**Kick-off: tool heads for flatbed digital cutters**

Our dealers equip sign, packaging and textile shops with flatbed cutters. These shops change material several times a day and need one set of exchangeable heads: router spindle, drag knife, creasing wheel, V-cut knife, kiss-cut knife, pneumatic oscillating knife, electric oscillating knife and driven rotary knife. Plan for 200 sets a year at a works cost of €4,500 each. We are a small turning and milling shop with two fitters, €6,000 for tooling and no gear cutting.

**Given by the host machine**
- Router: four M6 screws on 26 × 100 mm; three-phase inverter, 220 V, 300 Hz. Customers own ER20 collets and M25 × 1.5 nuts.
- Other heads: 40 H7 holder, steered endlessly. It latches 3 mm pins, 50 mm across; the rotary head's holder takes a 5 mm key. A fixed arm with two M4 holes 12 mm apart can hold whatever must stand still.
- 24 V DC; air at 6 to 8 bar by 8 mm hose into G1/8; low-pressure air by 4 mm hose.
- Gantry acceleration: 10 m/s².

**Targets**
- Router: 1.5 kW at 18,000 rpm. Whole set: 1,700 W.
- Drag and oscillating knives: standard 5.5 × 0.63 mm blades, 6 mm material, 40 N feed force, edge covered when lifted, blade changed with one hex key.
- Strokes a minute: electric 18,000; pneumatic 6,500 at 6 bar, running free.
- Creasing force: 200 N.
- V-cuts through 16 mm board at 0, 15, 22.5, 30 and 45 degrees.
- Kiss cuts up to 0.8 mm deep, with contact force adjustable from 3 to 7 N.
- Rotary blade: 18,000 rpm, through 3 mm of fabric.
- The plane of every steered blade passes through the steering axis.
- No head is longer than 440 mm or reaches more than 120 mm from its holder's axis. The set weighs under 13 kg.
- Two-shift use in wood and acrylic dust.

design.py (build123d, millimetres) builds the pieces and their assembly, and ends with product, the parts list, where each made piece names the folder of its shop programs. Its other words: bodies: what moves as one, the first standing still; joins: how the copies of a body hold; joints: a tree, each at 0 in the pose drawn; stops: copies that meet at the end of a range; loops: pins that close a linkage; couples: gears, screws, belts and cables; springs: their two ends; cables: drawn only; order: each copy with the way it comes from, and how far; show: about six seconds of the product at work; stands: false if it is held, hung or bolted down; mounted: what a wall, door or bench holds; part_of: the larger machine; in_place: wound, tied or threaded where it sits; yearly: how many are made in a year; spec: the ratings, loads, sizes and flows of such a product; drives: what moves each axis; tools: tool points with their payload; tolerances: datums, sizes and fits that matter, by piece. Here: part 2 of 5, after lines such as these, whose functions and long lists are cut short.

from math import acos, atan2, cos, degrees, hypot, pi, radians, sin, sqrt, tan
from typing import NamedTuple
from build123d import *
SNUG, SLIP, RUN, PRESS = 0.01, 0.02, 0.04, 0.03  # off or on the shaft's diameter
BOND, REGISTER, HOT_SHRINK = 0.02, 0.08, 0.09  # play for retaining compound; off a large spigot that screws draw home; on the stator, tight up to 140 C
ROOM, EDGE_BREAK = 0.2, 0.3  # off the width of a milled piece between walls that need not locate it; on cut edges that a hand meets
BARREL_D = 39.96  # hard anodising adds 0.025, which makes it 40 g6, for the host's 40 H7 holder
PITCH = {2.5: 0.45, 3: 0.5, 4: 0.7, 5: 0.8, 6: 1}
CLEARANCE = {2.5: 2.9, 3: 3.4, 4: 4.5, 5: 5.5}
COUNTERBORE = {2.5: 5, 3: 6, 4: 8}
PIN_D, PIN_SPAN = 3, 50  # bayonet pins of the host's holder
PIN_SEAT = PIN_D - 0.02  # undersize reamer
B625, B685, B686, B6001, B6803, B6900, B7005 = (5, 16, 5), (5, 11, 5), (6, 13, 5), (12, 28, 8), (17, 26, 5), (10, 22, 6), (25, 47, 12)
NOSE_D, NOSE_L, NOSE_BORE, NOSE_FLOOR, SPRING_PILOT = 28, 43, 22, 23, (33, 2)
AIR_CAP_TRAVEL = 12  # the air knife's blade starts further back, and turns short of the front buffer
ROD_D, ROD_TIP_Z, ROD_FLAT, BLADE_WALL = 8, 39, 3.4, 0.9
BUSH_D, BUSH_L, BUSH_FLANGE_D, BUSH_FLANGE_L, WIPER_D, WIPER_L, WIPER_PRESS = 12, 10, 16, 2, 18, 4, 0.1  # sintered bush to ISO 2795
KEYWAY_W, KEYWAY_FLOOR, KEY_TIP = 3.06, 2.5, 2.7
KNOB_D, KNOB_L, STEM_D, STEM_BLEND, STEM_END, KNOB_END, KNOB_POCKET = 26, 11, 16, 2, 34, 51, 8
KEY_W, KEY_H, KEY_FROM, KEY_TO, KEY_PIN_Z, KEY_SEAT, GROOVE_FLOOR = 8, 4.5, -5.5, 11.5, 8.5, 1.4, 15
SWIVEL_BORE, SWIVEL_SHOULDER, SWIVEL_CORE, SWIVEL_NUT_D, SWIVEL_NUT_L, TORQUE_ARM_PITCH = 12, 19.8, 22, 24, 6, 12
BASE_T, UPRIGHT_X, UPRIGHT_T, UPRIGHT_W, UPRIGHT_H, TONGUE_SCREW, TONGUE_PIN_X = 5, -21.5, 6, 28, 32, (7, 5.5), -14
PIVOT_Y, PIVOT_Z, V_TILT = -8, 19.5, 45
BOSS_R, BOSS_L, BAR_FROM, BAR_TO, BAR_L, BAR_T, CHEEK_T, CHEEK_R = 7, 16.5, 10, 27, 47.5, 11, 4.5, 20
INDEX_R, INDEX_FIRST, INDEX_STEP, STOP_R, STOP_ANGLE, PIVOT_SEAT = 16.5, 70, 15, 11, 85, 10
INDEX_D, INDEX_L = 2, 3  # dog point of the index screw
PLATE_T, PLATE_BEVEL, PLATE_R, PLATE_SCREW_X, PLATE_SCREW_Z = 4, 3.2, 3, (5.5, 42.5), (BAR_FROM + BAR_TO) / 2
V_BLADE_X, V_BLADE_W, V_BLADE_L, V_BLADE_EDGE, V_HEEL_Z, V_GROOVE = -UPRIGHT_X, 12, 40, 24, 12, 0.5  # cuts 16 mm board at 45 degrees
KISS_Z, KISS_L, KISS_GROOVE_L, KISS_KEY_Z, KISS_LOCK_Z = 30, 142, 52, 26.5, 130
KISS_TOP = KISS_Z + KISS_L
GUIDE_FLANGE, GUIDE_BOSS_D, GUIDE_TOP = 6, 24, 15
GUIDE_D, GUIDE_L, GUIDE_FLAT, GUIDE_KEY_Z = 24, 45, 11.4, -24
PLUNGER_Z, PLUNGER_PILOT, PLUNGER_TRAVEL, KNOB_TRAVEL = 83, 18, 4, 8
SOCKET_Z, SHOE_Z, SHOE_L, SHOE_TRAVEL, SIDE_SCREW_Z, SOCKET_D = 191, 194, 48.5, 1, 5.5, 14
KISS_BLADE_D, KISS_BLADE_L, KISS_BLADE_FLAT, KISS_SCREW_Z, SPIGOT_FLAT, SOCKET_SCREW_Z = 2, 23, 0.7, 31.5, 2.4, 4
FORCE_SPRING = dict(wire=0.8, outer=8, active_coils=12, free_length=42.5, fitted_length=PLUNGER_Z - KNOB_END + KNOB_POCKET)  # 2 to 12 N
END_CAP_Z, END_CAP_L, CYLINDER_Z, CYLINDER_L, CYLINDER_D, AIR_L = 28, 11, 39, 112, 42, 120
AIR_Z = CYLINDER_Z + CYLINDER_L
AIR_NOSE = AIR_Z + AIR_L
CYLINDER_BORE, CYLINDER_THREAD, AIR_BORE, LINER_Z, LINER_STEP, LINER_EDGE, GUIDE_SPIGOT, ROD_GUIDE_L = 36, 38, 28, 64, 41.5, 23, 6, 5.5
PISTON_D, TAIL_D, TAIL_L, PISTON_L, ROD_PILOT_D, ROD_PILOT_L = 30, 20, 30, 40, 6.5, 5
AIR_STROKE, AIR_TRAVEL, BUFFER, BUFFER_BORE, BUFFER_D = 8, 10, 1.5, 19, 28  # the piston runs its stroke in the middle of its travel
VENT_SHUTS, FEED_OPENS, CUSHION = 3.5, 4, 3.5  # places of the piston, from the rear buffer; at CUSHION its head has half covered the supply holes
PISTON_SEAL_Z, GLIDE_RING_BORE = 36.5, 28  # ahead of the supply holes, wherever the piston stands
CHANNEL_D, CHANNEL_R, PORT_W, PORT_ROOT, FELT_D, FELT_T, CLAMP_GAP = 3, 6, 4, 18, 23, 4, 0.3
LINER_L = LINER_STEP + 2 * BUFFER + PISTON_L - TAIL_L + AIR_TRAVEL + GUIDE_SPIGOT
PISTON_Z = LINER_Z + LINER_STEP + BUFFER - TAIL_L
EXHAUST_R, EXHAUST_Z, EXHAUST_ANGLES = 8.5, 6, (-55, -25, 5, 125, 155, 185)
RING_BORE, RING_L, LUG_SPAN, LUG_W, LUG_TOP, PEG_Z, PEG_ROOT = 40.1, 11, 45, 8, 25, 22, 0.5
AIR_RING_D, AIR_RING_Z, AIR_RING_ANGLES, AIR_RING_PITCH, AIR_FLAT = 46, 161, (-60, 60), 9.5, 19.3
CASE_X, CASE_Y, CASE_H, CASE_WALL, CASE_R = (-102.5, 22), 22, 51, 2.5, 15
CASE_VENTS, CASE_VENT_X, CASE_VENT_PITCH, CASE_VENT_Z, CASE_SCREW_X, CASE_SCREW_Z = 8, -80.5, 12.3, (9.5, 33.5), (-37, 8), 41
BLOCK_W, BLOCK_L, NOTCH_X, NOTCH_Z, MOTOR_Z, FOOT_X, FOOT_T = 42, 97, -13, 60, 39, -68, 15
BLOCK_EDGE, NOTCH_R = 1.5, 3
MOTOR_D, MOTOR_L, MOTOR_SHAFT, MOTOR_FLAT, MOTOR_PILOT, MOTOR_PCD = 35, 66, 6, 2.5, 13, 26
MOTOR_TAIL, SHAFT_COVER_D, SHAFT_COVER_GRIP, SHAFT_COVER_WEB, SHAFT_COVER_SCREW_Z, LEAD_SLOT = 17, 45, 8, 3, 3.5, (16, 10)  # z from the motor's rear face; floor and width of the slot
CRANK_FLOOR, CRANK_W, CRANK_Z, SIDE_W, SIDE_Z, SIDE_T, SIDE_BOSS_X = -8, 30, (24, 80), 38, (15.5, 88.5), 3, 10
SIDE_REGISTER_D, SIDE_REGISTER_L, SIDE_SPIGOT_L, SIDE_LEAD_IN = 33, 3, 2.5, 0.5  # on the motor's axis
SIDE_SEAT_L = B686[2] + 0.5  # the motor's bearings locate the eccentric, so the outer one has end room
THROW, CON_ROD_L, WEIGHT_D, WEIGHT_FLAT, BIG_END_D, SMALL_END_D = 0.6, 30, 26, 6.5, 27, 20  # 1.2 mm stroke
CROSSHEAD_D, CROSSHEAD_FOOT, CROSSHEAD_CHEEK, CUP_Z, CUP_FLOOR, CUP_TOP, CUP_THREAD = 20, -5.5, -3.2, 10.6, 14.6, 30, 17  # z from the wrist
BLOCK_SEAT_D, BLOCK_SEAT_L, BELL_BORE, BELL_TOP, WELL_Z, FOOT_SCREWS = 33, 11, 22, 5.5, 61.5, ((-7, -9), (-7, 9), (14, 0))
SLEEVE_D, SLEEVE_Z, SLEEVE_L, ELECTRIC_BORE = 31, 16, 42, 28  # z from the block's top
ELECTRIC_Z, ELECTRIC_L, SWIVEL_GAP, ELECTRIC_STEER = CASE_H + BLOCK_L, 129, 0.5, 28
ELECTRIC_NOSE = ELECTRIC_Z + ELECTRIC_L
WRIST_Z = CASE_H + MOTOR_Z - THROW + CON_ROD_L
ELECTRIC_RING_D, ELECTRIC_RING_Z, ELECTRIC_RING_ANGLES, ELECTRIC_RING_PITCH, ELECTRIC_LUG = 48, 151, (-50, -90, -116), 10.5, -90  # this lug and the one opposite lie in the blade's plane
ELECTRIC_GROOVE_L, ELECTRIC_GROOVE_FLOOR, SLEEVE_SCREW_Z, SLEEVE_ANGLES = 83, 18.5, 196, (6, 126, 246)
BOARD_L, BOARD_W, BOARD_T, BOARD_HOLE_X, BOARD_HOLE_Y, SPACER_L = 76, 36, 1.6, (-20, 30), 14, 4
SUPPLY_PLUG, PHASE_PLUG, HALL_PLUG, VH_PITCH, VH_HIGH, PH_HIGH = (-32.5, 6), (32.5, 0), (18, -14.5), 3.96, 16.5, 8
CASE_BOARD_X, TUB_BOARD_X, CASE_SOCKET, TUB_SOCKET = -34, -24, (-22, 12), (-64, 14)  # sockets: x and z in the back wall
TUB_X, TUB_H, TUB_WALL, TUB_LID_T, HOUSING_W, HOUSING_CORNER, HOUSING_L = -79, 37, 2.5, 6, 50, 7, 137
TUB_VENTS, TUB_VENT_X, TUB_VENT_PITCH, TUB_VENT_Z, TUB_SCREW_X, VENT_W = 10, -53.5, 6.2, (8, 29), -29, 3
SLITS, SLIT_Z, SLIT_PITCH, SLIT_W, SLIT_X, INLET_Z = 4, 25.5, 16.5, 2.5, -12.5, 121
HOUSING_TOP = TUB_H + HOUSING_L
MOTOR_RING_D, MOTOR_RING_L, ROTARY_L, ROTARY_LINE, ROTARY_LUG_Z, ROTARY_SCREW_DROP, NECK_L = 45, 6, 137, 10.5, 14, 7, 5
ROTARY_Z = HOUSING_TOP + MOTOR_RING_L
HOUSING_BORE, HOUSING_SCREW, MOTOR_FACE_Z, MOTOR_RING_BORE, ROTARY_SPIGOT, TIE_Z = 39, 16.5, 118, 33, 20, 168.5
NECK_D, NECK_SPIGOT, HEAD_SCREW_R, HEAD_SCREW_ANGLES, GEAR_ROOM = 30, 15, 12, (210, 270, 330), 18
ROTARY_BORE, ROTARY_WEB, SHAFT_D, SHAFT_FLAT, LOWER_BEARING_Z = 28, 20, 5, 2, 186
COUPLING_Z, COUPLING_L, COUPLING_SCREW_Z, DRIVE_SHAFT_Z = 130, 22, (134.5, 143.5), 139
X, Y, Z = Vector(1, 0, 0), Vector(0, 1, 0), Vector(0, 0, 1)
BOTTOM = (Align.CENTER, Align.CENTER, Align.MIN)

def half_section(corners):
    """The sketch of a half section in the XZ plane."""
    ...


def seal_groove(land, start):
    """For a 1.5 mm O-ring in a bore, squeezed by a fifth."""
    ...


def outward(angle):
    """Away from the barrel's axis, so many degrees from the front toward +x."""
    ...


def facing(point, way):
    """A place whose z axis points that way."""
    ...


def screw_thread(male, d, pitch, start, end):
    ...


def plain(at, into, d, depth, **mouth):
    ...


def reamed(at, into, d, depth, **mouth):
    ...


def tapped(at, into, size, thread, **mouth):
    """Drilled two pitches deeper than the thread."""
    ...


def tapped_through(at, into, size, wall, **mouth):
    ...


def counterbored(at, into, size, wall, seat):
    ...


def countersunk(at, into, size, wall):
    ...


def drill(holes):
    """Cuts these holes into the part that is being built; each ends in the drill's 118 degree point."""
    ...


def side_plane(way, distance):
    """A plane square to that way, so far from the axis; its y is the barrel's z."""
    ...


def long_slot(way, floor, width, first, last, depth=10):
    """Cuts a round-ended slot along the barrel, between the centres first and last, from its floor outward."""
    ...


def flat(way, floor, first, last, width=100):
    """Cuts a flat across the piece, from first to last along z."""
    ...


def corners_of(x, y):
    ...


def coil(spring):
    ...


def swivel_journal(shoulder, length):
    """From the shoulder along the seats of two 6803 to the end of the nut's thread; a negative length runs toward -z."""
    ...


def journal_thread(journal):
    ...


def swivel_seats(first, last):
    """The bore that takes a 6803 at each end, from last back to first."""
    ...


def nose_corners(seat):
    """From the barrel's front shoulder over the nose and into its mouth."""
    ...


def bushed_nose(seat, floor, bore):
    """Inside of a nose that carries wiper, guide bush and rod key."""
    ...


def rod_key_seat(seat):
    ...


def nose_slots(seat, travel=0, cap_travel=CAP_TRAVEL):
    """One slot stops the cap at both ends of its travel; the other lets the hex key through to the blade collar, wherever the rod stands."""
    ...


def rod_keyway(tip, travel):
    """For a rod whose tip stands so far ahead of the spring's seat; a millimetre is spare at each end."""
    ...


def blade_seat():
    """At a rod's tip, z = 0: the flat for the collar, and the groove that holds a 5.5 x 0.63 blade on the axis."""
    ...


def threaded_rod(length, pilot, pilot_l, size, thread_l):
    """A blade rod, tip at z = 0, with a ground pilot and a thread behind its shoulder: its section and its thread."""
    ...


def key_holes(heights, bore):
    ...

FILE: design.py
def swung(radius, angle):
    """(y, z) about the V-cut pivot, so many degrees from z toward +y."""
    return radius * sin(radians(angle)), radius * cos(radians(angle))


UPRIGHT_BACK = UPRIGHT_X - UPRIGHT_T
PIVOT = Vector(UPRIGHT_BACK, PIVOT_Y, PIVOT_Z)
INDEX_HOLES = [tapped_through(PIVOT + Vector(0, *swung(INDEX_R, INDEX_FIRST + k * INDEX_STEP)), X, 3, UPRIGHT_T) for k in range(V_TILT // INDEX_STEP + 1)]
STOP_HOLE = reamed(PIVOT + Vector(0, *swung(STOP_R, STOP_ANGLE)), X, PIN_SEAT, UPRIGHT_T + 1)
BASE_SCREWS = [countersunk((x, y, BASE_T), -Z, 3, BASE_T) for x, y in corners_of(*TONGUE_SCREW)]
BRACKET_HOLES = [tapped_through(PIVOT, X, 4, UPRIGHT_T), *INDEX_HOLES, STOP_HOLE, *BASE_SCREWS, reamed((TONGUE_PIN_X, 0, BASE_T), -Z, PIN_D, BASE_T + 1)]


def make_v_bracket():
    half = UPRIGHT_W / 2
    with BuildPart() as bracket:
        with BuildSketch():
            side = [(UPRIGHT_BACK, -half), (UPRIGHT_X, -half), (-7, -18), (7, -18), (18, -8)]
            Polygon(*side, *[(x, -y) for x, y in reversed(side)], align=None)
        extrude(amount=BASE_T)
        with BuildSketch(Plane.YZ.offset(UPRIGHT_BACK)):
            Polygon((-half, 0), (half, 0), (half, UPRIGHT_H - 3), (half - 3, UPRIGHT_H), (5 - half, UPRIGHT_H), (-half, UPRIGHT_H - 9), align=None)
        extrude(amount=UPRIGHT_T)
        drill(BRACKET_HOLES)
    return bracket.part


PIVOT_HOLE = plain((BOSS_L, 0, 0), -X, 4.2, BOSS_L + 0.5, counterbore=(COUNTERBORE[4], BOSS_L - PIVOT_SEAT))
TILT_HOLES = [PIVOT_HOLE, *[reamed((0, *swung(INDEX_R, INDEX_FIRST - turn)), X, INDEX_D, CHEEK_T + 1) for turn in (0, V_TILT / 2)],
              *[tapped((x, -BOSS_R, PLATE_SCREW_Z), Y, 3, 8) for x in PLATE_SCREW_X]]


def make_tilting_block():
    """The first index hole gives 0, 15, 30 and 45 degrees, the second 22.5."""
    with BuildPart() as block:
        with BuildSketch(Plane.YZ):
            with BuildLine():
                Polyline(swung(CHEEK_R, 80), swung(11.5, 140), swung(BOSS_R - 0.2, 178), (0, 0), (-BOSS_R, BAR_FROM), (-BOSS_R, BAR_TO), (BAR_T - BOSS_R, BAR_TO), swung(CHEEK_R, 50))
                RadiusArc(swung(CHEEK_R, 50), swung(CHEEK_R, 80), CHEEK_R)
            make_face()
        extrude(amount=CHEEK_T, dir=X)
        with BuildSketch(Plane.YZ):
            Circle(BOSS_R)
            Polygon((-BOSS_R, 0), swung(BOSS_R - 0.05, 71), (BAR_T - BOSS_R, BAR_FROM), (-BOSS_R, BAR_FROM), align=None)
        extrude(amount=BOSS_L)
        with Locations((0, -BOSS_R, BAR_FROM)):
            Box(BAR_L, BAR_T, BAR_TO - BAR_FROM, align=Align.MIN)
        with BuildSketch(Plane.YZ):
            SlotArc(Edge.make_circle(STOP_R, start_angle=90 - STOP_ANGLE, end_angle=90 - STOP_ANGLE + V_TILT), PIN_D + 0.1)
        extrude(amount=3, mode=Mode.SUBTRACT)
        with BuildSketch(side_plane(-Y, BOSS_R - V_GROOVE)) as groove:  # the blade's heel seats on its end
            with Locations((V_BLADE_X, V_HEEL_Z)):
                RectangleRounded(V_BLADE_W + 0.1, V_BLADE_L, 1.6, align=(Align.CENTER, Align.MIN))
        extrude(groove.sketch, 2 * V_GROOVE, dir=-Y, mode=Mode.SUBTRACT)
        drill(TILT_HOLES)
    return block.part


PLATE_HOLES = [plain((x, PLATE_SCREW_Z, PLATE_T), -Z, CLEARANCE[3], PLATE_T + 0.5) for x in PLATE_SCREW_X]


def make_clamp_plate():
    with BuildPart() as plate:
        with Locations((0.5, BAR_FROM, 0)):
            Box(BAR_L - 0.5, BAR_TO - BAR_FROM, PLATE_T, align=Align.MIN)
        chamfer(plate.edges().filter_by(Axis.X).group_by(Axis.Z)[-1], PLATE_BEVEL)
        with BuildSketch():
            with Locations((0.5, BAR_FROM)):
                RectangleRounded(BAR_L - 0.5, BAR_TO - BAR_FROM, PLATE_R, align=Align.MIN)
        extrude(amount=PLATE_T, mode=Mode.INTERSECT)
        drill(PLATE_HOLES)
    return plate.part


INDEX_SECTION = [(0, -UPRIGHT_T - INDEX_L), (INDEX_D - RUN, -UPRIGHT_T - INDEX_L, 0.3), (INDEX_D - RUN, 0.3 - UPRIGHT_T), (3, 0.3 - UPRIGHT_T, 0.3), (3, -1), (2.3, -1), (2.3, 0),
                 (7, 0, 0.3), (7, 6, 0.6), (0, 6)]
INDEX_THREAD = screw_thread(True, 3, PITCH[3], 0.3 - UPRIGHT_T, -1)


def make_index_screw():
    with BuildPart() as screw:
        revolve(half_section(INDEX_SECTION), Axis.Z)
    return screw.part


# ================================================================ kiss-cut knife
KNOB_SEAT = STEM_END - KISS_Z + KNOB_TRAVEL
KNOB_NUT_L, KNOB_RING_Z = KNOB_SEAT + 10, 1
KISS_SECTION = [(GUIDE_D, 0, 0.4), (BARREL_D, 0, 0.8), (BARREL_D, KISS_L, 0.3), (GUIDE_D, KISS_L, 0.6), (GUIDE_D, KISS_L - GUIDE_L - 3), (22, KISS_L - GUIDE_L - 3),
                (22, KNOB_NUT_L), (GUIDE_D, KNOB_NUT_L)]
KISS_HOLES = [*key_holes([KISS_KEY_Z], 22), tapped_through((0, 20, KISS_LOCK_Z), -Y, 5, 20 - GUIDE_D / 2)]


def make_kiss_barrel():
    with BuildPart() as barrel:
        revolve(half_section(KISS_SECTION), Axis.Z)
        for way in (X, -X):
            long_slot(way, GROOVE_FLOOR, KEY_W, -KEY_W, KISS_GROOVE_L - KEY_W / 2)
        drill(KISS_HOLES)
    return barrel.part


KNOB_NUT_SECTION = [(STEM_D, 0, 0.3), (GUIDE_D - RUN, 0, 0.3), (GUIDE_D - RUN, KNOB_NUT_L, 0.5), (12, KNOB_NUT_L), (12, KNOB_SEAT), (STEM_D, KNOB_SEAT),
                    (STEM_D, KNOB_RING_Z + 2.1), (STEM_D + 2.4, KNOB_RING_Z + 2.1), (STEM_D + 2.4, KNOB_RING_Z), (STEM_D, KNOB_RING_Z)]
KNOB_NUT_THREAD = screw_thread(False, 12, 1, KNOB_SEAT, KNOB_NUT_L)


def make_knob_nut():
    """The force knob runs in its bronze; the O-ring in its mouth brakes the stem, so that the setting stays."""
    with BuildPart() as nut:
        revolve(half_section(KNOB_NUT_SECTION), Axis.Z)
    return nut.part


GUIDE_SECTION = [(BUSH_D, -GUIDE_L, 0.4), (GUIDE_D - SLIP, -GUIDE_L, 0.8), (GUIDE_D - SLIP, 0), (BARREL_D, 0, 0.3), (BARREL_D, GUIDE_FLANGE, 0.5), (GUIDE_BOSS_D, GUIDE_FLANGE),
                 (GUIDE_BOSS_D, GUIDE_TOP, 0.6), (BUSH_FLANGE_D + 0.5, GUIDE_TOP), (BUSH_FLANGE_D + 0.5, GUIDE_TOP - BUSH_FLANGE_L), (BUSH_D, GUIDE_TOP - BUSH_FLANGE_L, 0.4)]
GUIDE_HOLES = [reamed((0, GUIDE_D / 2, GUIDE_KEY_Z), -Y, PIN_SEAT, (GUIDE_D - BUSH_D) / 2 + 1.5)]


def make_plunger_guide():
    with BuildPart() as guide:
        revolve(half_section(GUIDE_SECTION), Axis.Z)
        flat(Y, GUIDE_FLAT, KISS_LOCK_Z - KISS_L - 3.5, KISS_LOCK_Z - KISS_L + 3.5)
        drill(GUIDE_HOLES)
    return guide.part


PLUNGER_L = SOCKET_Z - PLUNGER_Z
PLUNGER_SECTION = [(0, -PLUNGER_PILOT), (6, -PLUNGER_PILOT, 0.8), (6, 0), (ROD_D - RUN, 0), (ROD_D - RUN, PLUNGER_L, 0.2), (6 - BOND, PLUNGER_L), (6 - BOND, PLUNGER_L + 10, 0.5), (0, PLUNGER_L + 10)]
PLUNGER_KEY_Z = KISS_TOP + GUIDE_KEY_Z - PLUNGER_Z


def make_plunger():
    """The key pin in its keyway keeps the edge in line and ends the travel; the flat on its spigot clocks the blade socket."""
    with BuildPart() as plunger:
        revolve(half_section(PLUNGER_SECTION), Axis.Z)
        long_slot(Y, KEYWAY_FLOOR, KEYWAY_W, PLUNGER_KEY_Z, PLUNGER_KEY_Z + PLUNGER_TRAVEL)
        flat(Y, SPIGOT_FLAT, PLUNGER_L + SOCKET_SCREW_Z - 2.5, PLUNGER_L + SOCKET_SCREW_Z + 2.5)
    return plunger.part


KISS_BLADE_Z = SHOE_Z + SHOE_L - KISS_BLADE_L - SOCKET_Z
SOCKET_SECTION = [(6, 0, 0.3), (16, 0, 0.6), (16, SHOE_Z - SOCKET_Z - SHOE_TRAVEL), (SOCKET_D - RUN, SHOE_Z - SOCKET_Z - SHOE_TRAVEL), (SOCKET_D - RUN, 14, 0.3), (11.2, 14), (11.2, 15.5),
                  (12, 15.5), (12, 26, 0.4), (9, 26), (9, 34, 0.4), (6, 34), (6, 47, 0.8), (KISS_BLADE_D, 47), (KISS_BLADE_D, KISS_BLADE_Z + 0.6), (0, KISS_BLADE_Z), (0, 13.3), (6, 11.5)]
SOCKET_THREAD = screw_thread(True, 12, 0.5, 26, 15.5)
SOCKET_HOLES = [tapped((0, 4.5, KISS_SCREW_Z), -Y, 3, 4.5), tapped_through((0, SOCKET_D / 2, SOCKET_SCREW_Z), -Y, 3, SOCKET_D / 2 - 3)]


def make_blade_socket():
    """The blade's pointed heel seats in the bottom of its hole, and the screw on the blade's flat aims the edge."""
    with BuildPart() as socket:
        revolve(half_section(SOCKET_SECTION), Axis.Z)
        drill(SOCKET_HOLES)
    return socket.part


SHOE_SECTION = [(SOCKET_D, 0, 0.2), (24, 0, 0.5), (24, 11, 0.4), (21.5, 11), (21.5, 31), (10, 37), (10, SHOE_L, -2), (2.5, SHOE_L), (2.5, 46), (6.5, 46), (6.5, 32.5), (11.5, 32.5),
                (11.5, 25), (12, 25), (12, 12.5), (SOCKET_D, 12.5)]
SHOE_THREAD = screw_thread(False, 12, 0.5, 12.5, 25)
SHOE_HOLES = [tapped_through((12, 0, SIDE_SCREW_Z), -X, 4, 12 - SOCKET_D / 2)]


def make_glide_shoe():
    """One turn bares 0.5 mm of the blade."""
    with BuildPart() as shoe:
        revolve(half_section(SHOE_SECTION), Axis.Z)
        drill(SHOE_HOLES)
    return shoe.part


SIDE_SCREW_SECTION = [(0, 0), (4, 0, 0.6), (4, 5.5), (3, 5.5), (3, 7), (12, 7, 0.4), (12, 12, 0.6), (0, 12)]
SIDE_SCREW_THREAD = screw_thread(True, 4, 0.7, 0, 5.5)
SIDE_SCREW_HOLES = [plain((0, -6, 9.5), Y, 2, 12.5)]


def make_side_screw():
    with BuildPart() as screw:
        revolve(half_section(SIDE_SCREW_SECTION), Axis.Z)
        drill(SIDE_SCREW_HOLES)
    return screw.part


def make_force_spring():
    return coil(FORCE_SPRING)


# ================================================================ pneumatic oscillating knife
def ring_rows(angles, first, pitch, count, bore):
    """Tapped holes at which the bayonet ring can be set."""
    return [tapped_through(outward(a) * 20 + Z * (first + k * pitch), -outward(a), 3, 20 - bore / 2) for a in angles for k in range(count)]


AIR_FLOOR = NOSE_FLOOR - AIR_TRAVEL
AIR_SECTION = [(AIR_BORE, -11, 0.5), (35.9, -11, 0.5), (35.9, -9), (CYLINDER_THREAD, -9, 0.7), (CYLINDER_THREAD, -2), (36.4, -2), (36.4, 0), (BARREL_D, 0, 0.3), *nose_corners(AIR_L),
               *bushed_nose(AIR_L, AIR_L + AIR_FLOOR, AIR_BORE)]
AIR_THREAD = screw_thread(True, CYLINDER_THREAD, 1, -9, -2)
AIR_ROW_Z = AIR_RING_Z - AIR_Z + RING_L / 2
AIR_HOLES = [*ring_rows(AIR_RING_ANGLES, AIR_ROW_Z, AIR_RING_PITCH, 4, AIR_BORE), rod_key_seat(AIR_L)]


def make_air_barrel():
    with BuildPart() as barrel:
        revolve(half_section(AIR_SECTION), Axis.Z)
        nose_slots(AIR_L, AIR_TRAVEL, AIR_CAP_TRAVEL)
        long_slot(outward(AIR_RING_ANGLES[0]), AIR_FLAT, 6, AIR_ROW_Z + AIR_RING_PITCH, AIR_ROW_Z + 3 * AIR_RING_PITCH + 1)
        drill(AIR_HOLES)
    return barrel.part


def ring_section(d):
    return [(RING_BORE, 0, 0.5), (d, 0, 0.5), (d, RING_L + 1), (PIN_SPAN, RING_L + 1), (PIN_SPAN, LUG_TOP), (RING_BORE, LUG_TOP)]


def ring_screw(d, angle):
    return plain(outward(angle) * d / 2 + Z * RING_L / 2, -outward(angle), 3.1, d / 2 - 19, counterbore=(COUNTERBORE[3], 0.3))


def bayonet_ring(d, lugs, holes):
    """A steel ring on the barrel; each bayonet peg is milled from the solid of its lug, with a radius at its root."""
    with BuildPart() as ring:
        revolve(half_section(ring_section(d)), Axis.Z)
        with BuildSketch(Plane.XY.offset(RING_L)):
            Circle(d)
            for angle in lugs:
                with PolarLocations(LUG_SPAN / 2, 1, angle - 90):
                    Rectangle(10, LUG_W, mode=Mode.SUBTRACT)
        extrude(amount=LUG_TOP, mode=Mode.SUBTRACT)
        for angle in lugs:
            with BuildPart(mode=Mode.SUBTRACT) as waste:
                with BuildSketch(side_plane(outward(angle), LUG_SPAN / 2)):
                    with Locations((0, RING_L)):
                        Rectangle(2 * LUG_W, LUG_TOP, align=(Align.CENTER, Align.MIN))
                    with Locations((0, PEG_Z)):
                        Circle(PIN_D / 2, mode=Mode.SUBTRACT)
                extrude(amount=5)
                fillet(waste.faces().sort_by(Axis((0, 0, 0), outward(angle)))[0].edges(), PEG_ROOT)
        drill(holes)
    return ring.part


AIR_LUGS = (-90, 90)
AIR_RING_SCREWS = [ring_screw(AIR_RING_D, a) for a in AIR_RING_ANGLES]


def make_air_ring():
    return bayonet_ring(AIR_RING_D, AIR_LUGS, AIR_RING_SCREWS)


CYLINDER_END = [(CYLINDER_BORE, 12, 0.8), (38.4, 12), (38.4, 10), (CYLINDER_THREAD, 10), (CYLINDER_THREAD, 0), (CYLINDER_D, 0, 0.8)]
CYLINDER_SECTION = [*CYLINDER_END, *[(d, CYLINDER_L - z, *edge) for d, z, *edge in reversed(CYLINDER_END)]]
CYLINDER_THREADS = [screw_thread(False, CYLINDER_THREAD, 1, 0, 10), screw_thread(False, CYLINDER_THREAD, 1, CYLINDER_L, CYLINDER_L - 10)]


def make_cylinder():
    with BuildPart() as cylinder:
        revolve(half_section(CYLINDER_SECTION), Axis.Z)
    return cylinder.part


LINER_SEAT, END_CAP_TOP, CAP_SEAL_Z, NOSE_SEAL_Z, GUIDE_SEAL_Z, G_EIGHTH = LINER_Z - END_CAP_Z, 43, 25, 38.5, (-4, 1.7), 9.728
END_CAP_SECTION = [(G_EIGHTH, 0), (40, 0, 1), (40, END_CAP_L - CLAMP_GAP, 0.8), (36.4, END_CAP_L - CLAMP_GAP), (36.4, 13), (CYLINDER_THREAD, 13), (CYLINDER_THREAD, 20, 0.7), (35.95, 20), *seal_groove(35.95, CAP_SEAL_Z),
                   (35.95, 29, 0.5), (32, 29), (32, LINER_SEAT), (27.95, LINER_SEAT), *seal_groove(27.95, NOSE_SEAL_Z), (27.95, END_CAP_TOP, 0.5), (FELT_D, END_CAP_TOP),
                   (FELT_D, END_CAP_TOP - FELT_T), (0, END_CAP_TOP - FELT_T), (0, 35.8), (6, 34), (6, 12.85), (8.8, 12), (8.8, 9.5), (G_EIGHTH, 9.5)]
END_CAP_THREADS = [screw_thread(True, CYLINDER_THREAD, 1, 20, 13), screw_thread(False, G_EIGHTH, 0.907, 0, 9.5)]  # air port G1/8, ISO 228

END_CAP_HOLES = [plain(outward(65) * 16 + Z * 32.5, -outward(65), 5, 33),
                 *[plain(outward(a) * EXHAUST_R + Z * (END_CAP_TOP - FELT_T), -Z, 3, END_CAP_TOP - FELT_T - EXHAUST_Z) for a in EXHAUST_ANGLES],
                 *[plain(outward(a) * 20 + Z * EXHAUST_Z, -outward(a), 3, 20 - EXHAUST_R) for a in EXHAUST_ANGLES]]


def make_end_cap():
    """Supply air goes up its middle and out into the jacket round the liner; exhaust comes back through the felt and leaves at the rim.

    It clamps liner and rod guide against the barrel before its shoulder meets the cylinder.
    """
    with BuildPart() as cap:
        revolve(half_section(END_CAP_SECTION), Axis.Z)
        drill(END_CAP_HOLES)
    return cap.part


LINER_SECTION = [(28, 0, 0.8), (34, 0, 0.4), (34, 49), (CYLINDER_BORE - 0.1, 50), (CYLINDER_BORE - 0.1, LINER_L, 0.3), (PISTON_D, LINER_L, 0.6),
                 (PISTON_D, LINER_STEP + 2.5), (31, LINER_STEP + 2.5), (31, LINER_STEP), (TAIL_D, LINER_STEP), (TAIL_D, LINER_EDGE), (21.5, LINER_EDGE), (21.5, 7.5), (28, 7.5)]
LINER_HOLES = [*[plain(outward(a) * 17 + Z * (LINER_STEP + BUFFER + CUSHION), -outward(a), 2.5, 2.5) for a in range(0, 360, 45)],
               plain(outward(22.5) * 17 + Z * (LINER_STEP + 1.5), -outward(22.5), 1, 2)]


def make_liner():
    """Supply air comes in behind the piston's head by eight holes. On its way back the head covers them, and turns on the air that it has shut in.

    The small hole starts it from rest. The room behind the tail is always open to the exhaust.
    """
    with BuildPart() as liner:
        revolve(half_section(LINER_SECTION), Axis.Z)
        drill(LINER_HOLES)
    return liner.part


def port_groove(middle):
    return [(TAIL_D - LAP, middle - PORT_W / 2), (PORT_ROOT, middle - PORT_W / 2), (PORT_ROOT, middle + PORT_W / 2), (TAIL_D - LAP, middle + PORT_W / 2)]


LAP = 0.06  # hard anodising takes up 0.025 of it
VENT_PORT_Z, FEED_PORT_Z = LINER_Z + LINER_EDGE - PISTON_Z - VENT_SHUTS + PORT_W / 2, TAIL_L - BUFFER - FEED_OPENS - PORT_W / 2
PISTON_GROOVE = [(PISTON_D - LAP if d == GLIDE_RING_BORE else d, z) for d, z in seal_groove(GLIDE_RING_BORE, PISTON_SEAL_Z)]
PISTON_SECTION = [(0, 0), (TAIL_D - LAP, 0, 0.5), *port_groove(VENT_PORT_Z), *port_groove(FEED_PORT_Z), (TAIL_D - LAP, TAIL_L - BUFFER), (BUFFER_BORE, TAIL_L - BUFFER), (BUFFER_BORE, TAIL_L),
                  (PISTON_D - LAP, TAIL_L, 0.3), *PISTON_GROOVE, (PISTON_D - LAP, PISTON_L, 0.2), (ROD_PILOT_D, PISTON_L), (ROD_PILOT_D, PISTON_L - ROD_PILOT_L - 1), (6, PISTON_L - ROD_PILOT_L - 1),
                  (6, PISTON_L - 18), (5, PISTON_L - 18), (5, PISTON_L - 21), (0, PISTON_L - 22.5)]
PISTON_THREAD = screw_thread(False, 6, 1, PISTON_L - ROD_PILOT_L - 1, PISTON_L - 18)
PISTON_HOLES = [hole for way, port in ((X, FEED_PORT_Z), (-X, FEED_PORT_Z), (Y, VENT_PORT_Z), (-Y, VENT_PORT_Z)) for hole in
                (plain(way * CHANNEL_R + Z * PISTON_L, -Z, CHANNEL_D, PISTON_L - port + 1.5), plain(way * PORT_ROOT / 2 + Z * port, -way, 2.8, PORT_ROOT / 2 - CHANNEL_R))]


def make_piston():
    """Its own valve: the rear groove empties the front chamber, the front groove fills it.

    It turns on air at both ends, 0.5 mm or more short of the buffers, which it meets only as it starts and stops.
    Unloaded it makes about 6,500 strokes of 8 mm a minute at 6 bar, and 7,600 at 8 bar; against 40 N on the blade it keeps about 6 mm.
    """
    with BuildPart() as piston:
        revolve(half_section(PISTON_SECTION), Axis.Z)
        drill(PISTON_HOLES)
    return piston.part


ROD_GUIDE_SECTION = [(ROD_D, -GUIDE_SPIGOT, 0.4), (PISTON_D - SNUG, -GUIDE_SPIGOT, 0.4), *seal_groove(PISTON_D - SNUG, GUIDE_SEAL_Z[0]), (PISTON_D - SNUG, 0), (CYLINDER_BORE - 0.2, 0, 0.3),
                     *seal_groove(CYLINDER_BORE - 0.2, GUIDE_SEAL_Z[1]), (CYLINDER_BORE - 0.2, ROD_GUIDE_L, 0.5), (ROD_D, ROD_GUIDE_L, 0.4)]


def make_rod_guide():
    """Its spigot sits in the bore that the piston runs in, and its flange floats in the cylinder. The oil in the air wets it."""
    with BuildPart() as guide:
        revolve(half_section(ROD_GUIDE_SECTION), Axis.Z)
    return guide.part


AIR_TIP_Z = ROD_TIP_Z - AIR_TRAVEL  # so that the glide face covers the blade with the piston right forward
AIR_ROD_L = AIR_NOSE + AIR_TIP_Z - PISTON_Z - PISTON_L
AIR_ROD_SECTION, AIR_ROD_THREAD = threaded_rod(AIR_ROD_L, ROD_PILOT_D - SNUG, ROD_PILOT_L, 6, 9)


def make_air_rod():
    """Its pilot centres it in the piston."""
    with BuildPart() as rod:
        revolve(half_section(AIR_ROD_SECTION), Axis.Z)
        blade_seat()
        rod_keyway(AIR_TIP_Z, AIR_TRAVEL)
    return rod.part


def make_silencer():
    with BuildPart() as felt:
        Cylinder(FELT_D / 2, FELT_T, align=BOTTOM)
    return felt.part


# ================================================================ electric oscillating knife
SLEEVE_END = SLEEVE_Z + SLEEVE_L
ELECTRIC_SECTION = [(SLEEVE_D, SWIVEL_GAP, 0.5), (BARREL_D, SWIVEL_GAP, 0.5), *nose_corners(ELECTRIC_L), *bushed_nose(ELECTRIC_L, ELECTRIC_L + NOSE_FLOOR, ELECTRIC_BORE),
                    (ELECTRIC_BORE, SLEEVE_END), (SLEEVE_D, SLEEVE_END)]
SLEEVE_SCREWS = [plain(outward(a) * 20 + Z * (SLEEVE_SCREW_Z - ELECTRIC_Z), -outward(a), 3.1, 20.5 - SLEEVE_D / 2, counterbore=(COUNTERBORE[3], 2)) for a in SLEEVE_ANGLES]
ELECTRIC_HOLES = [*SLEEVE_SCREWS, *ring_rows(ELECTRIC_RING_ANGLES[:1], ELECTRIC_RING_Z - ELECTRIC_Z + RING_L / 2, ELECTRIC_RING_PITCH, 4, SLEEVE_D), rod_key_seat(ELECTRIC_L)]


def make_electric_barrel():
    """Turns on the swivel post, and takes the rod with it by the rod key."""
    with BuildPart() as barrel:
        revolve(half_section(ELECTRIC_SECTION), Axis.Z)
        nose_slots(ELECTRIC_L)
        long_slot(outward(ELECTRIC_LUG), ELECTRIC_GROOVE_FLOOR, KEY_W, -KEY_W, ELECTRIC_GROOVE_L - KEY_W / 2)
        drill(ELECTRIC_HOLES)
    return barrel.part


ELECTRIC_RING_SCREWS = [ring_screw(ELECTRIC_RING_D, ELECTRIC_RING_ANGLES[0]),
                        *[tapped_through(outward(a) * ELECTRIC_RING_D / 2 + Z * RING_L / 2, -outward(a), 3, ELECTRIC_RING_D / 2 - 20) for a in ELECTRIC_RING_ANGLES[1:]]]


def make_electric_ring():
    """One screw sets its height; two clamp it, the first in the barrel's groove."""
    return bayonet_ring(ELECTRIC_RING_D, [ELECTRIC_LUG, -ELECTRIC_LUG], ELECTRIC_RING_SCREWS)


POST_JOURNAL = swivel_journal(SLEEVE_Z, SLEEVE_L)
POST_SECTION = [(BELL_BORE, -BLOCK_SEAT_L, 0.4), (BLOCK_SEAT_D - SLIP, -BLOCK_SEAT_L, 0.6), (BLOCK_SEAT_D - SLIP, 0, 0.3), (SLEEVE_D - 1, 0), (SLEEVE_D - 1, BELL_TOP + 3, 1), (SWIVEL_SHOULDER, BELL_TOP + 3, -2),
                *POST_JOURNAL, (SWIVEL_BORE, POST_JOURNAL[-1][1], 0.3), (SWIVEL_BORE, BELL_TOP, 0.4), (BELL_BORE, BELL_TOP)]
POST_THREAD = journal_thread(POST_JOURNAL)
POST_WAYS = (Y, -X)
POST_HOLES = [tapped_through(way * BLOCK_SEAT_D / 2 - Z * BLOCK_SEAT_L / 2, -way, 4, (BLOCK_SEAT_D - BELL_BORE) / 2) for way in POST_WAYS]


def make_swivel_post():
    """Stands in the crank block. Its bell houses the crosshead, its bore the rod's rear bush, and the barrel's bearings sit on its journal."""
    with BuildPart() as post:
        revolve(half_section(POST_SECTION), Axis.Z)
        drill(POST_HOLES)
    return post.part


SLEEVE_SECTION = [(SLEEVE_D - SLIP, SLEEVE_Z, 0.4), (SLEEVE_D - SLIP, SLEEVE_END, 0.6), *swivel_seats(SLEEVE_Z, SLEEVE_END)]
SLEEVE_HOLES = [tapped_through(outward(a) * SLEEVE_D / 2 + Z * (SLEEVE_SCREW_Z - ELECTRIC_Z), -outward(a), 3, (SLEEVE_D - SWIVEL_CORE) / 2) for a in SLEEVE_ANGLES]


def make_swivel_sleeve():
    """Holds the swivel's bearings; the barrel slides over it as far as its shoulder, and three screws go into it."""
    with BuildPart() as sleeve:
        revolve(half_section(SLEEVE_SECTION), Axis.Z)
        drill(SLEEVE_HOLES)
    return sleeve.part


MOTOR_SCREW_PLACES = corners_of(MOTOR_PCD / 2 * cos(pi / 4), MOTOR_PCD / 2 * sin(pi / 4))
SIDE_SCREW_PLACES = [(y, z) for y in (5 - SIDE_W / 2, SIDE_W / 2 - 5) for z in (SIDE_Z[0] + 4.5, SIDE_Z[1] - 4.5)]
SIDE_SEAT = Vector(BLOCK_W / 2 - SIDE_T, 0, MOTOR_Z)
BLOCK_MOTOR_SCREWS = [countersunk((CRANK_FLOOR, y, MOTOR_Z + z), -X, 3, CRANK_FLOOR - NOTCH_X) for y, z in MOTOR_SCREW_PLACES]
POST_SCREWS = [countersunk(way * BLOCK_W / 2 + Z * (BLOCK_L - BLOCK_SEAT_L / 2), -way, 4, (BLOCK_W - BLOCK_SEAT_D) / 2) for way in POST_WAYS]
BLOCK_HOLES = [
    reamed((CRANK_FLOOR, 0, MOTOR_Z), -X, MOTOR_PILOT, CRANK_FLOOR - NOTCH_X + 1),
    *BLOCK_MOTOR_SCREWS,
    *POST_SCREWS,
    *[tapped((-15, BLOCK_W / 2, 68 + k * TORQUE_ARM_PITCH), -Y, 4, 7) for k in range(2)],  # for the host's torque arm
    *[tapped((BLOCK_W / 2 - SIDE_T, y, z), -X, 3, 6) for y, z in SIDE_SCREW_PLACES],
    *[tapped((x, y, 0), Z, 4, 9) for x, y in FOOT_SCREWS],
]


def make_crank_block():
    with BuildPart() as block:
        Box(BLOCK_W, BLOCK_W, BLOCK_L, align=BOTTOM)
        chamfer(block.edges().filter_by(Axis.Z), BLOCK_EDGE)
        with BuildSketch(Plane.XZ):
            with Locations((NOTCH_X, NOTCH_Z)):
                RectangleRounded(30, 2 * NOTCH_Z, NOTCH_R, align=Align.MAX)
        extrude(amount=BLOCK_W, both=True, mode=Mode.SUBTRACT)
        for floor, width, (low, high), radius in ((CRANK_FLOOR, CRANK_W, CRANK_Z, 5.5), (BLOCK_W / 2 - SIDE_T, SIDE_W, SIDE_Z, 5.5)):
            with BuildSketch(Plane.YZ.offset(floor)):
                with Locations((0, (low + high) / 2)):
                    RectangleRounded(width, high - low, radius)
            extrude(amount=BLOCK_W, mode=Mode.SUBTRACT)
        with Locations(facing(SIDE_SEAT, X)):
            Hole(SIDE_REGISTER_D / 2, SIDE_REGISTER_L)
        with Locations((0, 0, BLOCK_L)):
            CounterBoreHole(BELL_BORE / 2, BLOCK_SEAT_D / 2, BLOCK_SEAT_L, BLOCK_L - WELL_Z)
        drill(BLOCK_HOLES)
    return block.part


SIDE_BOSS_L = BLOCK_W / 2 - SIDE_BOSS_X
SIDE_SPIGOT_D, SIDE_SPIGOT_TOP, SIDE_BEARING_SEAT = SIDE_REGISTER_D - RUN, SIDE_T + SIDE_SPIGOT_L, B686[1] + BOND
SIDE_COVER_SCREWS = [countersunk((y, z - MOTOR_Z, 0), Z, 3, SIDE_T) for y, z in SIDE_SCREW_PLACES]
SIDE_COVER_HOLES = [*SIDE_COVER_SCREWS, *[tapped_through((0, z - MOTOR_Z, 0), Z, 3, SIDE_T) for _, z in SIDE_SCREW_PLACES[:2]]]


def make_side_cover():
    """Lies flush in the block's side and slides over the eccentric's outer bearing, which its spigot puts in line with the motor.

    Two of its screws jack it out by the tapped holes.
    """
    with BuildPart() as cover:
        with BuildSketch():
            with Locations((0, sum(SIDE_Z) / 2 - MOTOR_Z)):
                RectangleRounded(SIDE_W - ROOM, SIDE_Z[1] - SIDE_Z[0] - ROOM, 5.6)
        extrude(amount=SIDE_T)
        Cylinder(SIDE_SPIGOT_D / 2, SIDE_SPIGOT_TOP, align=BOTTOM)
        chamfer(cover.edges().group_by(Axis.Z)[-1], SIDE_LEAD_IN)
        Cylinder(10, SIDE_BOSS_L, align=BOTTOM)
        with Locations((0, 0, SIDE_BOSS_L)):
            CounterBoreHole(5, SIDE_BEARING_SEAT / 2, SIDE_SEAT_L, B686[2] + 1)
        chamfer(cover.edges().group_by(Axis.Z)[-1].sort_by(SortBy.RADIUS)[0], SIDE_LEAD_IN)
        drill(SIDE_COVER_HOLES)
    return cover.part


JOURNAL_END = SIDE_BOSS_X + B686[2]
CRANK_END, WEIGHT_Z = -B6900[2] / 2 - 0.5, B6900[2] / 2 + 0.5
ECCENTRIC_SECTION = [(MOTOR_SHAFT, CRANK_END), (WEIGHT_D, CRANK_END), (WEIGHT_D, SIDE_BOSS_X - 0.5, 0.4), (8, SIDE_BOSS_X - 0.5), (8, SIDE_BOSS_X), (B686[0], SIDE_BOSS_X), (B686[0], JOURNAL_END, 0.4),
                     (0, JOURNAL_END), (0, 9.3), (MOTOR_SHAFT, 7.5)]
CRANK_SECTION = [(0, CRANK_END), (B6900[0], CRANK_END, 0.4), (B6900[0], B6900[2] / 2), (12.5, B6900[2] / 2), (12.5, WEIGHT_Z), (30, WEIGHT_Z), (30, JOURNAL_END), (0, JOURNAL_END)]
ECCENTRIC_HOLES = [tapped((-WEIGHT_D / 2, 0, 5.7), X, 3, WEIGHT_D / 2 - 1.5)]


def make_eccentric():
    """The crank's journal is offset toward +x; the disc is cut away on that side, as a counterweight."""
    with BuildPart() as eccentric:
        revolve(half_section(ECCENTRIC_SECTION), Axis.Z)
        revolve(half_section(CRANK_SECTION).moved(Pos(THROW, 0)), Axis((THROW, 0, 0), Z), mode=Mode.INTERSECT)
        flat(X, WEIGHT_FLAT, 0, JOURNAL_END)
        drill(ECCENTRIC_HOLES)
    return eccentric.part


def make_con_rod():
    """A sealed ball bearing in each eye."""
    with BuildPart() as rod:
        with BuildSketch() as outline:
            Circle(BIG_END_D / 2)
            Rectangle(10, CON_ROD_L, align=(Align.CENTER, Align.MIN))
            with Locations((0, CON_ROD_L)):
                Circle(SMALL_END_D / 2)
            fillet([v for v in outline.vertices() if 5 < v.Y < CON_ROD_L - 1], 4.5)
            Circle((B6900[1] + BOND) / 2, mode=Mode.SUBTRACT)
            with Locations((0, CON_ROD_L)):
                Circle((B625[1] + BOND) / 2, mode=Mode.SUBTRACT)
        extrude(amount=B625[2] / 2, both=True)
    return rod.part


CUP_SEAT = CUP_FLOOR + 2 * B625[2]
CROSSHEAD_SECTION = [(0, CROSSHEAD_FOOT), (CROSSHEAD_D, CROSSHEAD_FOOT, 0.5), (CROSSHEAD_D, CUP_TOP, 0.3), (CUP_THREAD, CUP_TOP), (CUP_THREAD, CUP_SEAT + 1.3), (CUP_THREAD + 0.3, CUP_SEAT + 1.3),
                     (CUP_THREAD + 0.3, CUP_SEAT - 0.2), (B625[1] + SNUG, CUP_SEAT - 0.2), (B625[1] + SNUG, CUP_FLOOR), (13, CUP_FLOOR), (13, CUP_Z - 1), (0, CUP_Z - 1)]
CROSSHEAD_THREAD = screw_thread(False, CUP_THREAD, 0.75, CUP_TOP, CUP_SEAT + 1.3)
WRIST_HOLE = tapped_through((-B625[2] / 2, 0, 0), -X, 4, (CROSSHEAD_D - B625[2]) / 2, counterbore=(B625[0], 1.5))


def make_crosshead():
    """Its cheek carries the small end on a shoulder screw; the rod swivels in its cup on two preloaded bearings. z = 0 is the wrist."""
    with BuildPart() as crosshead:
        revolve(half_section(CROSSHEAD_SECTION), Axis.Z)
        flat(X, CROSSHEAD_CHEEK, CROSSHEAD_FOOT, CUP_Z)
        with Locations(facing((CROSSHEAD_CHEEK, 0, 0), X)):
            Cylinder(4, -CROSSHEAD_CHEEK - B625[2] / 2, align=BOTTOM)
        drill([WRIST_HOLE])
    return crosshead.part


CUP_NUT_L = CUP_TOP - CUP_SEAT
CUP_NUT_SECTION = [(13, 0), (B625[1] - 0.2, 0, 0.2), (B625[1] - 0.2, 1.4), (CUP_THREAD, 1.4, 0.5), (CUP_THREAD, CUP_NUT_L), (ROD_D + 0.5, CUP_NUT_L), (ROD_D + 0.5, 0.5), (13, 0.5)]
CUP_NUT_THREAD = screw_thread(True, CUP_THREAD, 0.75, 1.4, CUP_NUT_L)
CUP_NUT_HOLES = [plain((0, y, CUP_NUT_L), -Z, 1.5, 2.5) for y in (-6, 6)]  # for a pin spanner


def make_cup_nut():
    with BuildPart() as nut:
        revolve(half_section(CUP_NUT_SECTION), Axis.Z)
        drill(CUP_NUT_HOLES)
    return nut.part


ELECTRIC_ROD_L, SWIVEL_PILOT_L = ELECTRIC_NOSE + ROD_TIP_Z - WRIST_Z - CUP_SEAT, 2 * B625[2] - 1.5
ELECTRIC_ROD_SECTION, ELECTRIC_ROD_THREAD = threaded_rod(ELECTRIC_ROD_L, B625[0], SWIVEL_PILOT_L, 5, 3.8)


def make_electric_rod():
    """The blade carrier; a nut clamps the crosshead's bearings on its pilot."""
    with BuildPart() as rod:
        revolve(half_section(ELECTRIC_ROD_SECTION), Axis.Z)
        blade_seat()
        rod_keyway(ROD_TIP_Z, 2 * THROW)
    return rod.part


FOOT_Z, FOOT_Y = CASE_H - FOOT_T, CASE_Y - CASE_WALL
FOOT_BOLTS = [counterbored((x, y, 0), Z, 4, FOOT_T, FOOT_T - 9) for x, y in FOOT_SCREWS]
BOARD_HOLES = [(x, y) for x in BOARD_HOLE_X for y in (-BOARD_HOLE_Y, BOARD_HOLE_Y)]
FOOT_HOLES = [*FOOT_BOLTS, *[tapped((CASE_BOARD_X - x, y, 0), Z, 3, 7.5) for x, y in BOARD_HOLES],
              *[tapped(way * FOOT_Y + Vector(x, 0, CASE_SCREW_Z - FOOT_Z), -way, 4, 7) for x in CASE_SCREW_X for way in (Y, -Y)]]


def make_foot():
    """Carries the board and both halves of the case under the block."""
    with BuildPart() as foot:
        with Locations((FOOT_X, 0, 0)):
            Box(CASE_X[1] - CASE_WALL - 0.2 - FOOT_X, 2 * FOOT_Y, FOOT_T, align=(Align.MIN, Align.CENTER, Align.MIN))
        with BuildSketch():
            with Locations((-50.5, 0), (-25, 0)):
                RectangleRounded(15, 2 * FOOT_Y - 5, 4.5)
            with Locations((-39, 0)):
                RectangleRounded(48, 16, 4.5)
        extrude(amount=FOOT_T - 2.5, mode=Mode.SUBTRACT)
        drill(FOOT_HOLES)
    return foot.part


def case_outline(inset):
    with BuildSketch() as outline:
        with Locations((CASE_X[0] + inset, inset)):
            Rectangle(CASE_X[1] - CASE_X[0] - 2 * inset, CASE_H, align=Align.MIN)
        fillet(outline.vertices().group_by(Axis.Y)[0].sort_by(Axis.X)[0], CASE_R - inset)
        fillet(outline.vertices().group_by(Axis.Y)[0].sort_by(Axis.X)[-1], 2 + inset)
    return outline.sketch


def vents(count, first, pitch, span):
    with BuildSketch() as slots:
        with Locations(*[(first + k * pitch, sum(span) / 2) for k in range(count)]):
            SlotOverall(span[1] - span[0], VENT_W, rotation=90)
    return slots.sketch


def case_screws(way):
    return [plain(way * CASE_Y + Vector(x, 0, CASE_SCREW_Z), -way, CLEARANCE[4], CASE_WALL + 0.5) for x in CASE_SCREW_X]


def case_half(way, vent_span, holes):
    with BuildPart() as half:
        extrude(Plane.XZ * case_outline(0), CASE_Y, dir=way)
        extrude(Plane.XZ * case_outline(CASE_WALL), CASE_Y - CASE_WALL, dir=way, mode=Mode.SUBTRACT)
        extrude(Plane.XZ * vents(CASE_VENTS, CASE_VENT_X, CASE_VENT_PITCH, vent_span), CASE_Y, dir=way, mode=Mode.SUBTRACT)
        drill(holes)
    return half.part


CASE_BACK_HOLES = [*case_screws(Y), plain((CASE_SOCKET[0], CASE_Y, CASE_SOCKET[1]), -Y, 12.2, CASE_WALL + 0.5)]


def make_case_front():
    return case_half(-Y, CASE_VENT_Z, case_screws(-Y))


def make_case_back():
    return case_half(Y, (CASE_SOCKET[1] + 10, CASE_VENT_Z[1]), CASE_BACK_HOLES)  # shorter vents, over the socket


SHAFT_COVER_SECTION = [(0, -MOTOR_TAIL - 4), (24, -MOTOR_TAIL - 4, 1), (24, -SHAFT_COVER_WEB), (SHAFT_COVER_D, -SHAFT_COVER_WEB, 0.5), (SHAFT_COVER_D, SHAFT_COVER_GRIP, 0.5),
                       (MOTOR_D + ROOM, SHAFT_COVER_GRIP, 0.5), (MOTOR_D + ROOM, 0), (18, 0), (18, -MOTOR_TAIL - 2), (0, -MOTOR_TAIL - 2)]
SHAFT_COVER_HOLES = [tapped_through((0, -SHAFT_COVER_D / 2, SHAFT_COVER_SCREW_Z), Y, 4, (SHAFT_COVER_D - MOTOR_D) / 2)]


def make_shaft_cover():
    """Cup over the motor's rear shaft, slotted for the leads. The blade's hex key slackens its screw, so that the crank can be turned."""
    with BuildPart() as cover:
        revolve(half_section(SHAFT_COVER_SECTION), Axis.Z)
        long_slot(X, *LEAD_SLOT, -SHAFT_COVER_WEB, SHAFT_COVER_GRIP)
        drill(SHAFT_COVER_HOLES)
    return cover.part


def make_driver_board():
    with BuildPart() as board:
        with BuildSketch():
            Rectangle(BOARD_L, BOARD_W)
            with Locations(*BOARD_HOLES):
                Circle(1.6, mode=Mode.SUBTRACT)
            for middle, poles in ((SUPPLY_PLUG, 4), (PHASE_PLUG, 3)):  # pins of the JST VH headers
                with Locations(middle), GridLocations(0, VH_PITCH, 1, poles):
                    Circle(0.85, mode=Mode.SUBTRACT)
        extrude(amount=BOARD_T)
    return board.part


# ================================================================ driven rotary knife
def chamfered_outline(left, inset):
    """The housing's outline, drawn out toward -x for the box under it."""
    half, corner = HOUSING_W / 2 - inset, HOUSING_CORNER - inset * (2 - sqrt(2))
    with BuildSketch() as outline:
        Polygon((left + inset, -half), (half - corner, -half), (half, corner - half), (half, half - corner), (half - corner, half), (left + inset, half), align=None)
        fillet(outline.vertices(), 4.5)
    return outline.sketch


TUB_SCREW_Z = TUB_H - TUB_LID_T / 2
TUB_SCREW_PLACES = [(Vector(TUB_SCREW_X, 0, 0), -Y), (Vector(TUB_SCREW_X, 0, 0), Y), (Vector(0, -10, 0), X)]
TUB_SCREWS = [plain(foot + way * HOUSING_W / 2 + Z * TUB_SCREW_Z, -way, CLEARANCE[3], TUB_WALL + 0.5) for foot, way in TUB_SCREW_PLACES]
TUB_HOLES = [*TUB_SCREWS, plain((TUB_SOCKET[0], HOUSING_W / 2, TUB_SOCKET[1]), -Y, 12.2, TUB_WALL + 0.5)]


def make_driver_box():
    with BuildPart() as tub:
        extrude(chamfered_outline(TUB_X, 0), TUB_H)
        extrude(Plane.XY.offset(TUB_WALL) * chamfered_outline(TUB_X, TUB_WALL), TUB_H, mode=Mode.SUBTRACT)
        extrude(Plane.XZ * vents(TUB_VENTS, TUB_VENT_X, TUB_VENT_PITCH, TUB_VENT_Z), HOUSING_W, both=True, mode=Mode.SUBTRACT)
        drill(TUB_HOLES)
    return tub.part


LID_BOLTS = [countersunk((x, y, 0), Z, 3, TUB_LID_T) for x, y in corners_of(HOUSING_SCREW, HOUSING_SCREW)]
LID_HOLES = [*LID_BOLTS, *[tapped_through((TUB_BOARD_X + x, y, 0), Z, 3, TUB_LID_T) for x, y in BOARD_HOLES],
             *[tapped(foot + way * (HOUSING_W / 2 - TUB_WALL) + Z * TUB_LID_T / 2, -way, 3, 6.5) for foot, way in TUB_SCREW_PLACES]]


def make_box_lid():
    """Screwed under the housing; the board hangs from it, and the motor's leads come down through its window."""
    with BuildPart() as lid:
        extrude(chamfered_outline(TUB_X, TUB_WALL + 0.03), TUB_LID_T)
        with BuildSketch():
            with Locations((11, 2)):
                RectangleRounded(18, 17, 3.5)
        extrude(amount=TUB_LID_T, mode=Mode.SUBTRACT)
        drill(LID_HOLES)
    return lid.part


TIE_WAYS = (Y, X)
HOUSING_SECTION = [(38, 0), (70, 0), (70, HOUSING_L - 4), (48, HOUSING_L), (HOUSING_BORE, HOUSING_L, 0.5), (HOUSING_BORE, MOTOR_FACE_Z - TUB_H - 3), (38, MOTOR_FACE_Z - TUB_H - 3)]
HOUSING_TIES = [countersunk(way * HOUSING_W / 2 + Z * (TIE_Z - TUB_H), -way, 4, (HOUSING_W - HOUSING_BORE) / 2) for way in TIE_WAYS]
HOUSING_HOLES = [*HOUSING_TIES, *[tapped((x, y, 0), Z, 3, 8) for x, y in corners_of(HOUSING_SCREW, HOUSING_SCREW)],
                 *[tapped((-12, HOUSING_W / 2, 100 + k * TORQUE_ARM_PITCH), -Y, 4, 5.5) for k in range(2)],  # for the host's torque arm
                 tapped_through((-HOUSING_W / 2, 0, INLET_Z), X, 5, (HOUSING_W - HOUSING_BORE) / 2)]  # air port M5


def housing_profile():
    with BuildSketch() as profile:
        Rectangle(HOUSING_W, HOUSING_W)
        chamfer(profile.vertices(), HOUSING_CORNER)
        fillet(profile.vertices(), 4.5)
        Circle(19, mode=Mode.SUBTRACT)
    return profile.sketch


def make_motor_housing():
    """Cooling air comes in at the top, flows down round the motor and leaves by the slits."""
    with BuildPart() as housing:
        extrude(housing_profile(), HOUSING_L)
        revolve(half_section(HOUSING_SECTION), Axis.Z, mode=Mode.INTERSECT)
        for k in range(SLITS):
            flat(-X, -SLIT_X, SLIT_Z + k * SLIT_PITCH - SLIT_W / 2, SLIT_Z + k * SLIT_PITCH + SLIT_W / 2)
        drill(HOUSING_HOLES)
    return housing.part


RING_SEAT = HOUSING_TOP - MOTOR_FACE_Z
MOTOR_RING_SECTION = [(MOTOR_PILOT, 0, 0.3), (36, 0, 0.5), (36, RING_SEAT - 11), (HOUSING_BORE - SLIP, RING_SEAT - 9.5), (HOUSING_BORE - SLIP, RING_SEAT), (MOTOR_RING_D, RING_SEAT, 0.3),
                      (MOTOR_RING_D, RING_SEAT + MOTOR_RING_L, 2), (MOTOR_RING_BORE, RING_SEAT + MOTOR_RING_L, 0.5), (MOTOR_RING_BORE, 5), (MOTOR_PILOT, 5)]
RING_MOTOR_SCREWS = [countersunk((x, y, 5), -Z, 3, 5) for x, y in MOTOR_SCREW_PLACES]
MOTOR_RING_HOLES = [*RING_MOTOR_SCREWS, *[plain(way * HOUSING_BORE / 2 + Z * (TIE_Z - MOTOR_FACE_Z), -way, CLEARANCE[4], 3.6) for way in TIE_WAYS],
                    plain((0, 18, COUPLING_SCREW_Z[0] - MOTOR_FACE_Z), -Y, 4, 2.2)]  # lets the key through to the coupling


def make_motor_ring():
    """Puts motor, housing and swivel collar on one axis."""
    with BuildPart() as ring:
        revolve(half_section(MOTOR_RING_SECTION), Axis.Z)
        drill(MOTOR_RING_HOLES)
    return ring.part


COLLAR_TOP = ROTARY_LINE - SWIVEL_GAP
SWIVEL_COLLAR_SECTION = [(MOTOR_RING_BORE - SLIP, -ROTARY_SPIGOT, 0.6), (MOTOR_RING_BORE - SLIP, 0), (BARREL_D, 0, 0.6), (BARREL_D, COLLAR_TOP, 0.3), *swivel_seats(-ROTARY_SPIGOT, COLLAR_TOP)]
SWIVEL_COLLAR_HOLES = [tapped_through(way * MOTOR_RING_BORE / 2 + Z * (TIE_Z - ROTARY_Z), -way, 4, (MOTOR_RING_BORE - SWIVEL_CORE) / 2) for way in TIE_WAYS]


def make_swivel_collar():
    """Stands still with the motor; the barrel turns in its two bearings."""
    with BuildPart() as collar:
        revolve(half_section(SWIVEL_COLLAR_SECTION), Axis.Z)
        drill(SWIVEL_COLLAR_HOLES)
    return collar.part


LOWER_SEAT = LOWER_BEARING_Z - ROTARY_Z
ROTARY_JOURNAL = swivel_journal(COLLAR_TOP, -COLLAR_TOP - ROTARY_SPIGOT)
ROTARY_SECTION = [(SWIVEL_BORE, ROTARY_JOURNAL[-1][1], 0.3), *ROTARY_JOURNAL[::-1], (SWIVEL_SHOULDER, ROTARY_LINE), (BARREL_D, ROTARY_LINE, 0.3), (BARREL_D, ROTARY_L, 0.4), (NECK_D, ROTARY_L, 0.5),
                  (NECK_D, ROTARY_L - 20), (ROTARY_BORE, ROTARY_L - 20), (ROTARY_BORE, ROTARY_WEB), (9, ROTARY_WEB), (9, LOWER_SEAT + B685[2]), (B685[1] + BOND, LOWER_SEAT + B685[2]),
                  (B685[1] + BOND, LOWER_SEAT), (SWIVEL_BORE, LOWER_SEAT - 1)]
ROTARY_THREAD = journal_thread(ROTARY_JOURNAL)
NECK_SCREW = countersunk((0, -19.4, ROTARY_L - ROTARY_SCREW_DROP), Y, 4, 4.5)
LUG_KEY = (9, 5, 17.5)  # length, width and floor of the key that locates the barrel in the host


def make_rotary_barrel():
    with BuildPart() as barrel:
        revolve(half_section(ROTARY_SECTION), Axis.Z)
        with BuildSketch(side_plane(-Y, LUG_KEY[2])):
            with Locations((0, ROTARY_LUG_Z)):
                SlotOverall(LUG_KEY[0] + RUN, LUG_KEY[1] + RUN)
        extrude(amount=5, mode=Mode.SUBTRACT)
        drill([NECK_SCREW])
    return barrel.part
